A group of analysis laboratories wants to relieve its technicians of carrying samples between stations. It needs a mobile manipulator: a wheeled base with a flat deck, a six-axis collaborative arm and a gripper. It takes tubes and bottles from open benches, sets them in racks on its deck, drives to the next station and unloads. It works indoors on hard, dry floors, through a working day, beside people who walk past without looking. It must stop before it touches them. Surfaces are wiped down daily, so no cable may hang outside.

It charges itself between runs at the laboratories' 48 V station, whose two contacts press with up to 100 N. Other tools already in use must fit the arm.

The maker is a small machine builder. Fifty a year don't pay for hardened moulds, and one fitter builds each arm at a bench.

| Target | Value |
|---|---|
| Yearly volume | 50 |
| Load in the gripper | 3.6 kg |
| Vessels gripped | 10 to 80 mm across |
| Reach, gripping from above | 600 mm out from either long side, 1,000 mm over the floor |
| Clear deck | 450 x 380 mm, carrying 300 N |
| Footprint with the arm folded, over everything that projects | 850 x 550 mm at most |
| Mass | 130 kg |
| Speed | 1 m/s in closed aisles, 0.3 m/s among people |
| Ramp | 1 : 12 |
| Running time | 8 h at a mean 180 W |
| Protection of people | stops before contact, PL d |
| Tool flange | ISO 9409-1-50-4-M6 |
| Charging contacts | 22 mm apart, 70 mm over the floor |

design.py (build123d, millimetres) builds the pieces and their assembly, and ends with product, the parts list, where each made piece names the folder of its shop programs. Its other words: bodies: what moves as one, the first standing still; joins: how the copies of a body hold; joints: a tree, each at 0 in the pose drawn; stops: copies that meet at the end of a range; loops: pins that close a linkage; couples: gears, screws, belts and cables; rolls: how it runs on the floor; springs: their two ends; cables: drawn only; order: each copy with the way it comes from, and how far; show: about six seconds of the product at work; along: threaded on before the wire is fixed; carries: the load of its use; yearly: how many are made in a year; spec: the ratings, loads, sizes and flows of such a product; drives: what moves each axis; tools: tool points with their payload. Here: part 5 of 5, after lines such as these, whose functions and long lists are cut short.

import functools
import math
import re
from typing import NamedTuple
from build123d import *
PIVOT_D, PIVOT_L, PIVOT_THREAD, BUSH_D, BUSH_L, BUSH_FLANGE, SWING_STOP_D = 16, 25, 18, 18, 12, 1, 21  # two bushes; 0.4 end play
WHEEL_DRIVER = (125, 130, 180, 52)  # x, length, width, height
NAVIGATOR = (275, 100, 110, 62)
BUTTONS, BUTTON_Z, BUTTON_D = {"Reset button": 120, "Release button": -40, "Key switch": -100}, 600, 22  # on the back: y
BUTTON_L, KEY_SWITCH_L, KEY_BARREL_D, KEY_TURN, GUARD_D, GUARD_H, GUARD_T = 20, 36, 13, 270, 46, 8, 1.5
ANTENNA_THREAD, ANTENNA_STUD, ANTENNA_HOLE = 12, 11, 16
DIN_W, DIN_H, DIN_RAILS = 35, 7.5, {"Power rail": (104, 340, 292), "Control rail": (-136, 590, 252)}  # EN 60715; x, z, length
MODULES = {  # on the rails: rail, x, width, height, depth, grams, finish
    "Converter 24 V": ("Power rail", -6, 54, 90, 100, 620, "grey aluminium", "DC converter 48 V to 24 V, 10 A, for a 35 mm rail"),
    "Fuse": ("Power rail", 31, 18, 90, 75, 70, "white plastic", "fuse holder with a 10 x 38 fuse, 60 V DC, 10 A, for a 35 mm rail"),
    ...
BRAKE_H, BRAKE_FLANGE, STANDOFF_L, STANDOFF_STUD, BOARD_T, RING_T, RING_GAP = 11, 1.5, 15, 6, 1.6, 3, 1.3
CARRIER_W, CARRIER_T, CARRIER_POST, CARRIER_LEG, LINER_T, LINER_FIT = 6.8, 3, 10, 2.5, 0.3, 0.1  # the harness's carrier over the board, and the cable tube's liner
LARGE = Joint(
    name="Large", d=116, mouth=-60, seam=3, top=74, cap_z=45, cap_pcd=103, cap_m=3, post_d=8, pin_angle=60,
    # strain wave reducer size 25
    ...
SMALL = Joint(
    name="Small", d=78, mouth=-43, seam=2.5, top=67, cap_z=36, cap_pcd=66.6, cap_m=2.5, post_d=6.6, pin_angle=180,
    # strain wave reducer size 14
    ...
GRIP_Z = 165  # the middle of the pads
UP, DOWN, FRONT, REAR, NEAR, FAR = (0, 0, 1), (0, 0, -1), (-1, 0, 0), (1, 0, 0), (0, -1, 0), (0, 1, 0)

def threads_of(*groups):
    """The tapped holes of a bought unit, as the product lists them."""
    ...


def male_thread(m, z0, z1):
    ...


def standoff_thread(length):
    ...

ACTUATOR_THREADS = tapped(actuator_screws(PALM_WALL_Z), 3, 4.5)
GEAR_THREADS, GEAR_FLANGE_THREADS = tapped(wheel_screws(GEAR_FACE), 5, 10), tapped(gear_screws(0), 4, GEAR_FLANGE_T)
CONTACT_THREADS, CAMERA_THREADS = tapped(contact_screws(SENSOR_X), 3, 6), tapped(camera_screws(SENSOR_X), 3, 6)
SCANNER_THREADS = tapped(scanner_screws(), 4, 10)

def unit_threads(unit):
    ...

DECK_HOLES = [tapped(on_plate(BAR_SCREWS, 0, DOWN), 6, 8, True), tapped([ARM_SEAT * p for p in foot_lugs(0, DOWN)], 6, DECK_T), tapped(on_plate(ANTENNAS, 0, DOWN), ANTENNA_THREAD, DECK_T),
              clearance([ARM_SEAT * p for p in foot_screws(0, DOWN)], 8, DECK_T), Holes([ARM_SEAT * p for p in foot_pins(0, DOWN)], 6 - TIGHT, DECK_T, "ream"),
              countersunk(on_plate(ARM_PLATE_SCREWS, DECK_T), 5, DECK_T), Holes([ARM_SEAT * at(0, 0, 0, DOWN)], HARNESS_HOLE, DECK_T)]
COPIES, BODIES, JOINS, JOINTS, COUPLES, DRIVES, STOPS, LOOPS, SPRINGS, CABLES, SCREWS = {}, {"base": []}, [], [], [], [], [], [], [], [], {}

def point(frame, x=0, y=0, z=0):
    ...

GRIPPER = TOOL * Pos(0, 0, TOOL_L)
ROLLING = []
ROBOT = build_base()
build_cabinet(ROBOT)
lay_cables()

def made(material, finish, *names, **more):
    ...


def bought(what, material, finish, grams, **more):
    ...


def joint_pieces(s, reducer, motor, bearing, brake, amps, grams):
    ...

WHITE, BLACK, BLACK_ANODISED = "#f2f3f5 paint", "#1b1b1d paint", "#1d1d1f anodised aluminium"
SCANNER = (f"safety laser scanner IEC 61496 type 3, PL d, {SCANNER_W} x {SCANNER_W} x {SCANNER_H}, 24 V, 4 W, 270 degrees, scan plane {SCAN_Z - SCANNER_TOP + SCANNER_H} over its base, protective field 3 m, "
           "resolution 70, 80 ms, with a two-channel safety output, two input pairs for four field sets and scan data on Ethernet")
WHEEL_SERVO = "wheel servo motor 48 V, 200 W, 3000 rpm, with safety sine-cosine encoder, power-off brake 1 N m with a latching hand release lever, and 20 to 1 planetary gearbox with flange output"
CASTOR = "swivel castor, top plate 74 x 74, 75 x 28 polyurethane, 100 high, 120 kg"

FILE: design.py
GRIPPER_MOTOR = "flat servo motor 53 x 37, 48 V, with 10 to 1 planetary gearbox, 1 N m, peak 1.5 N m, 360 rpm, bus driver, concentric plug, lead screw Tr8 x 2 with a hexagon socket in its tip, and nut"
STOP_BUTTON = "emergency stop button 22 mm, 32 mm head, twist release, 2 NC"
HINGE, LATCH = "continuous steel hinge 398 long, with a drive-in pin of 4, cranked leaf", "quarter-turn handle latch 28 x 125, snap-in, with detent and adjustable cam"
PUSH_BUTTON = "piezo push button 22 mm, closed for as long as it is pressed, 24 V, with nut"
KEY_SWITCH = "key-operated selector switch 22 mm, 24 V, off and six coded positions with detents, the key comes out at off only, with nut"
CONTACTS = "charging contact block, 2 poles, 60 V, 30 A"

product = {
    "name": "Laboratory mobile manipulator",
    "yearly": 50,
    "pieces": {
        **made("mild steel S235", BLACK, "Chassis floor", "Bulkhead", "Castor seat", "Pivot cheek", "Load plate", "Load post"),
        **made("mild steel S235", "#77797c paint", "Cabinet floor", "Riser half", "Frame rail", "Latch post", "Hinge post", "Panel post", "Arm plate", "Deck bar"),
        **made("mild steel S235", "zinc steel", "Sensor bracket", "Castor pad"),
        **made("galvanised steel DX51D", "zinc steel", "Battery hatch"),
        **made("aluminium 6061-T6", "aluminium", "Equipment plate"),
        **made("foam", "black rubber", "Hatch pad"),
        **made("steel DC01", WHITE, "Skin", "Door", "Door rib", "Service panel"),
        **made("aluminium 6061-T6", "aluminium", "Swing arm", "Wheel hub", "Finger bracket", "Inner link", "Finger"),
        **made("aluminium 6061-T6", BLACK_ANODISED, "Tool flange", "Gripper adapter", "Palm", "Outer link"),
        **made("aluminium 6061-T6", "#575e66 anodised aluminium", "Deck", threads=threads_of(DECK_HOLES[2])),
        **made("aluminium 6061-T6", WHITE, "Foot", "Upper tube", "Forearm tube"),
        **made("aluminium A356", WHITE, "Shoulder housing", "Root housing", "Elbow housing", "Wrist housing", "Elbow bend"),
        **made("phosphor bronze", "bronze", "Spool"),
        **made("ABS", "#f2f3f5 plastic", "Base cover", "Rear cover"),
        **made("spring steel", "zinc steel", "Wheel spring"),
        **made("acrylic", "#1a56c8 plastic", "Band"),
        **made("acrylic", "#141416 plastic", "Camera window"),
        **made("resin", "#1a56c8 plastic", "Corner lens"),
        **made("PA12", "black plastic", "Dock bezel"),
        **made("rubber NBR", "grey rubber", "Finger pad"),
        **joint_pieces(LARGE, "strain wave reducer, hollow unit 25, high-torque type, 100 to 1, with crossed roller bearing, 140 N m average, 204 N m peak",
                       "frameless torque motor 85 x 27, bore 51, 48 V, 3000 rpm, 1.8 N m at 13 A, peak 2.25 N m at 16 A, with a thermistor in the winding", "BEARING 6805", "spring-applied ring brake 2 N m, 48 V, bore 24, 62 x 11", 30,
                       (1330, 470, 200, 430, 185, 195, 170, 45, 38)),
        **joint_pieces(SMALL, "strain wave reducer, hollow unit 14, high-torque type, 100 to 1, with crossed roller bearing, 14 N m average, 36 N m peak",
                       f"frameless torque motor 50 x 14, bore {SMALL.rotor_bore}, 48 V, 0.42 N m, 4.4 A, 3800 rpm", "BEARING 6803", "spring-applied ring brake 0.4 N m, 48 V, bore 16.5, 37 x 11", 15,
                       (380, 160, 120, 69, 43, 49, 60, 15, 9)),
        "Brake plug": bought("keyed plug and board socket, 2 poles, 2 A", "pa6", "white plastic", 0.3),
        "Signal plug": bought("keyed plug and board socket, 4 poles, 2 A", "pa6", "white plastic", 0.3),
        "Tool socket": bought("concentric spring-pin socket for a 12 mm hole, 6 poles, 60 V, 3 A, with leads", "pa6", "black plastic", 3),
        "Loom bush": bought("snap bush for a 22 mm hole, bore 19", "pa6", "black plastic", 1),
        "Cord grip": bought("snap-in cord grip for a 20 mm hole and two cores of 5.5", "pa6", "black plastic", 6),
        **{name: bought(f"hexagon standoff M3 x {length}, male-female, 5.5 across flats, brass", "brass", "brass", length / 5, threads=[male_thread(3, -STANDOFF_STUD, 0), *threads_of(standoff_thread(length))])
           for name, length in (("Standoff", STANDOFF_L), ("Short standoff", CARRIER_POST))},
        "Gap pad": bought("thermal gap pad 30 x 7 x 1, 6 W/mK, insulating, adhesive on one side", "silicone", "grey rubber", 0.6),
        "Gripper motor": bought(GRIPPER_MOTOR, "steel", "black paint", 210, threads=threads_of(ACTUATOR_THREADS)),
        "Lead screw": bought(GRIPPER_MOTOR, "stainless steel", "stainless steel", 19),
        "Lead nut": bought(GRIPPER_MOTOR, "bronze", "bronze", 9),
        "Wheel servo": bought(WHEEL_SERVO, "steel", "black paint", 2300, threads=threads_of(GEAR_FLANGE_THREADS)),
        "Wheel servo output": bought(WHEEL_SERVO, "steel", "bright steel", 350, threads=threads_of(GEAR_THREADS)),
        "Tyre": bought("polyurethane tyre 150 x 40, bore 126, for bonding to a hub, 200 kg", "polyurethane", "black rubber", 330),
        "Pivot bush": bought("flanged steel-backed PTFE bush ISO 3547, 16 x 18 x 12, flange 24 x 1", "steel", "grey steel", 6.5),
        "Pivot bolt": bought("shoulder screw ISO 7379, 16 x 25, M12", "alloy steel", "blackened steel", 88, threads=[male_thread(12, -PIVOT_THREAD, 0)]),
        "Castor plate": bought(CASTOR, "zinc steel", "zinc steel", 165),
        "Castor fork": bought(CASTOR, "zinc steel", "blackened steel", 215),
        "Castor wheel": bought(CASTOR, "polyurethane", "black rubber", 110),
        "Battery": bought("lithium iron phosphate battery 48 V, 40 Ah, 15 cells, with protection board, thermistor, 40 A fuse, load and charging sockets and lifting strap", "aluminium", "dark blue paint", 19000),
        "Wheel driver": bought("two-axis servo drive 48 V, 2 x 15 A, with two-channel safe torque off, safe brake outputs, a stop input, both encoders' signals looped out, and a 24 V logic supply", "aluminium", "grey aluminium", 1100, threads=threads_of(unit_threads(WHEEL_DRIVER))),
        "Navigation controller": bought("navigation controller 24 V, 15 W, with inertial unit, three Ethernet ports and two field bus ports", "aluminium", "black aluminium", 700, threads=threads_of(unit_threads(NAVIGATOR))),
        "Scanner": bought(SCANNER, "aluminium", "black plastic", 600, threads=threads_of(SCANNER_THREADS)),
        "Depth camera": bought("depth camera 90 x 24 x 25, USB", "aluminium", "dark grey aluminium", 75, threads=threads_of(CAMERA_THREADS)),
        "Contact block": bought(CONTACTS, "phenolic laminate", "copper", 16, threads=threads_of(CONTACT_THREADS)),
        "Contact stud": bought(CONTACTS, "copper", "nickel", 3.5),
        "Light strip": bought("flexible LED strip 24 V, 1 W, blue, 8 x 100, self-adhesive", "silicone", "white plastic", 2),
        "Bumper": bought("safety switching edge 12 x 18, two channels, bent to shape", "rubber EPDM", "black rubber", 150),
        **{name: bought(what, "plastic", finish, grams) for name, (*_, grams, finish, what) in MODULES.items()},
        **{name: bought(f"top-hat rail EN 60715, 35 x 7.5, {length} long", "zinc steel", "zinc steel", round(0.35 * length)) for name, (_, _, length) in DIN_RAILS.items()},
        "Arm controller": bought("six-axis arm controller 48 V, 20 A, 235 x 177 x 47, with its own logic supply, two-channel stop input, two-channel standstill output (PL d, from each joint's two encoders), bus termination and fused outlets of 20 A and 2 x 2 A", "aluminium", "grey aluminium", 1500),
        "Fan": bought("axial fan 92 x 92 x 25, 24 V, 3 W, 87 m3/h, with guard", "pbt", "black plastic", 95),
        "Stop collar": bought("yellow collar 60 for a 22 mm stop button", "pa6", "#f5c400 plastic", 6),
        "Stop button body": bought(STOP_BUTTON, "pa6", "#b5161c plastic", 14, threads=[{"male": True, "d": 22, "pitch": 1.5, "from": (0, 0, -13), "to": (0, 0, -0.5)}]),
        "Stop button head": bought(STOP_BUTTON, "pa6", "#d01c22 plastic", 9),
        "Stop button nut": bought(STOP_BUTTON, "pa6", "grey plastic", 4, threads=[{"male": False, "d": 22, "pitch": 1.5, "from": (0, 0, 0), "to": (0, 0, 6)}]),
        "Reset button": bought(PUSH_BUTTON, "aluminium", "blue aluminium", 22, threads=[{"male": True, "d": BUTTON_D, "pitch": 1.5, "from": (0, 0, -BUTTON_L), "to": (0, 0, -0.5)}]),
        "Release button": bought(PUSH_BUTTON, "aluminium", "black aluminium", 22, threads=[{"male": True, "d": BUTTON_D, "pitch": 1.5, "from": (0, 0, -BUTTON_L), "to": (0, 0, -0.5)}]),
        "Button nut": bought(PUSH_BUTTON, "pa6", "grey plastic", 4, threads=[{"male": False, "d": BUTTON_D, "pitch": 1.5, "from": (0, 0, 0), "to": (0, 0, 6)}]),
        "Button guard": bought(f"guard ring {GUARD_D} x {GUARD_H} for a 22 mm button", "pa6", "black plastic", 4),
        "Key switch": bought(KEY_SWITCH, "zinc", "chrome", 48, threads=[{"male": True, "d": BUTTON_D, "pitch": 1.5, "from": (0, 0, -KEY_SWITCH_L), "to": (0, 0, -0.5)}]),
        "Key barrel": bought(KEY_SWITCH, "brass", "nickel", 16),
        "Key switch nut": bought(KEY_SWITCH, "pa6", "grey plastic", 4, threads=[{"male": False, "d": BUTTON_D, "pitch": 1.5, "from": (0, 0, 0), "to": (0, 0, 6)}]),
        "Antenna": bought("low stud antenna 2.4 and 5 GHz, 35 across flats, 17 high, M12, with coaxial lead", "pc", "black plastic", 28, threads=[male_thread(ANTENNA_THREAD, -ANTENNA_STUD, 0)]),
        "Stop button contacts": bought(STOP_BUTTON, "pa6", "grey plastic", 28),
        "Hinge door leaf": bought(HINGE, "mild steel S235", WHITE, 150),
        "Hinge frame leaf": bought(HINGE, "mild steel S235", WHITE, 171),
        "Hinge pin": bought(HINGE, "mild steel S235", "steel", 39),
        "Latch housing": bought(LATCH, "pa6", "black plastic", 50),
        "Latch handle": bought(LATCH, "zinc", "#2e2e30 paint", 45),
        "Latch cam": bought(LATCH, "zinc steel", "zinc steel", 24),
        **{piece: {"bought": piece.replace("Dowel", "ISO2338")} for piece in COPIES if piece.startswith("Dowel")},
        **SCREWS,
    },
    "bodies": BODIES,
    "joins": JOINS,
    "joints": JOINTS,
    "stops": STOPS,
    "loops": LOOPS,
    "couples": COUPLES,
    "springs": SPRINGS,
    "drives": DRIVES,
    "tools": [{"on": "Tool flange-1", "at": point(GRIPPER, 0, 0, GRIP_Z), "payload_kg": 3.6}],  # with the gripper, a little over 5 kg
    "rolls": {"along": FRONT, "wheels": ROLLING},

    # 48 V (54.8 V full), 40 A, 6 mm2: battery (protection board, fuse) to the isolator. The front contacts go to its charging socket, which is dead until it sees a charger.
    # 48 V drives, 32 A, 6 mm2: isolator, two contactors in series, then arm controller, wheel driver (2 x 15 A peak) and braking chopper.
    #   Start: with both mirror contacts closed, the first contactor closes without current; the precharge module, across the second, fills the bus's 2.3 mF
    #   through 47 ohm (1.2 A, 0.5 s); at 98 % the second closes, on under 20 A. A mirror contact that stays open, or a bus that doesn't fill, bars the start.
    #   Arm: two fine-stranded FEP cores from board to board, 2.5 mm2 behind the controller's 20 A fuse as far as the elbow, then 1.5 mm2 behind the 10 A fuse on the elbow's board,
    #   to the wrists and the tool socket. Each board drives its motor (16 A peak large, 4.4 A small) and its brake through short leads, and reads both encoder rings,
    #   a thermistor at its bridge and, on the large ones, the winding's thermistor through two more cores of the motor's lead.
    #   Wheels: one lead for motor, encoder and brake from the wheel driver to each servo, the encoder signals on to the motion monitor; field bus from the navigation controller.
    # 48 V controls, 10 A: isolator and fuse to both converters and the safety controller. A stop leaves it on.
    #   48 V logic, 2 A: on through the arm controller and the harness's signal cores (logic, safe, CAN pair) to all boards and the gripper's driver.
    #   48 V safe, 2 A: the same way, but through the safety controller's relay. It alone feeds the arm's brakes and gate drivers; no motor can feed it back.
    # 24 V, 10 A: converter to fan, navigation controller (camera, lights) and safety controller (scanners, bumpers, buttons, contactors, precharge, motion monitor, the wheel driver's logic).
    # 12 V, 10 A: converter to network switch and computer. Ethernet joins these, the arm controller and the navigation controller, and each scanner to that; coaxial leads go to the two antennas.
    # Safety controller, 22 of 24 inputs: stop button 2, bumpers 4, scanners' fields 4, motion monitor 4, arm at standstill 2, mirror contacts 2, bus charged, reset, release, key off zero.
    #   9 of 10 outputs: contactors 2, wheels' torque off and brakes 2, stop to wheel driver 2 and arm controller 2, precharge. Its field bus port goes to the navigation controller.
    # Stop: every stop first makes wheel driver and arm controller brake under control (wheels at 2 m/s2; base turn with 55 N m at most, which the tyres hold); at standstill the boards shut the brakes.
    #   Scanner or bumper: the standstill is watched; nothing starts anew, and the job goes on.
    #   Button: then, or after 0.8 s whatever the drives report, it drops 48 V safe, the wheel driver's torque-off and brake inputs and both contactors, until the reset button is pressed.
    #   So it does if any stop has brought no standstill in that time, and at once if the motion monitor sees too high a speed, or a wheel that doesn't slow.
    #   The scanners protect: their fields close round the base and are never muted, and each has a two-channel output to the safety controller. The bumpers only back them up, for what lies under the scan plane.
    #   The motion monitor picks the field set from both wheels' speeds. At rest and to 0.3 m/s: 420 beyond the bumpers at the ends, 320 at the sides. Wheels over 0.05 m/s apart: a circle of radius 780.
    #   Over 0.3 m/s: 1000 ahead, 360 at the sides. Among people the base keeps to 0.3 m/s; full speed is for closed aisles, straight ahead, with the arm folded.
    #   The arm controller keeps the base turn's momentum under 20 N m s: full speed with the arm drawn in, 90 degrees a second at full reach.
    # Freeing: with the key turned to a joint and the release button held, 48 V safe is on with the contactors open, and that joint's brake alone opens, in pulses against
    #   shorted windings, so that it creeps at 5 degrees a second at most. The wheels' brakes have hand levers, and a hexagon key in the lead screw opens the gripper.
    "cables": CABLES,
    "order": ROBOT.steps,
    "show": [
        {"move": {"roll": 300}, "seconds": 1},
        {"move": {"base turn": 62, "shoulder": -66, "elbow": 21, "wrist 1": -44, "wrist 2": -67.5, "tool roll": 60}, "seconds": 1.4},
        {"move": {"shoulder": -71, "elbow": 11, "wrist 1": -58}, "seconds": 0.5},
        {"move": {"grip": 8}, "seconds": 0.8},
        {"move": {"base turn": 12, "shoulder": -37, "elbow": -14, "wrist 1": -49, "tool roll": -30}, "seconds": 1.1},
        {"move": {"shoulder": -44, "elbow": -26, "wrist 1": -68}, "seconds": 0.5},
        {"move": {"grip": 0}, "seconds": 0.8},
        {"move": {"base turn": 0, "shoulder": 0, "elbow": 0, "wrist 1": 0, "wrist 2": 0, "tool roll": 0}, "seconds": 1},
    ],
    "carries": [{"on": ["Deck-1"], "newtons": 300}],
    "spec": {"grams": 130000, "volts": 48, "watts": 180, "run_hours": 8},
}
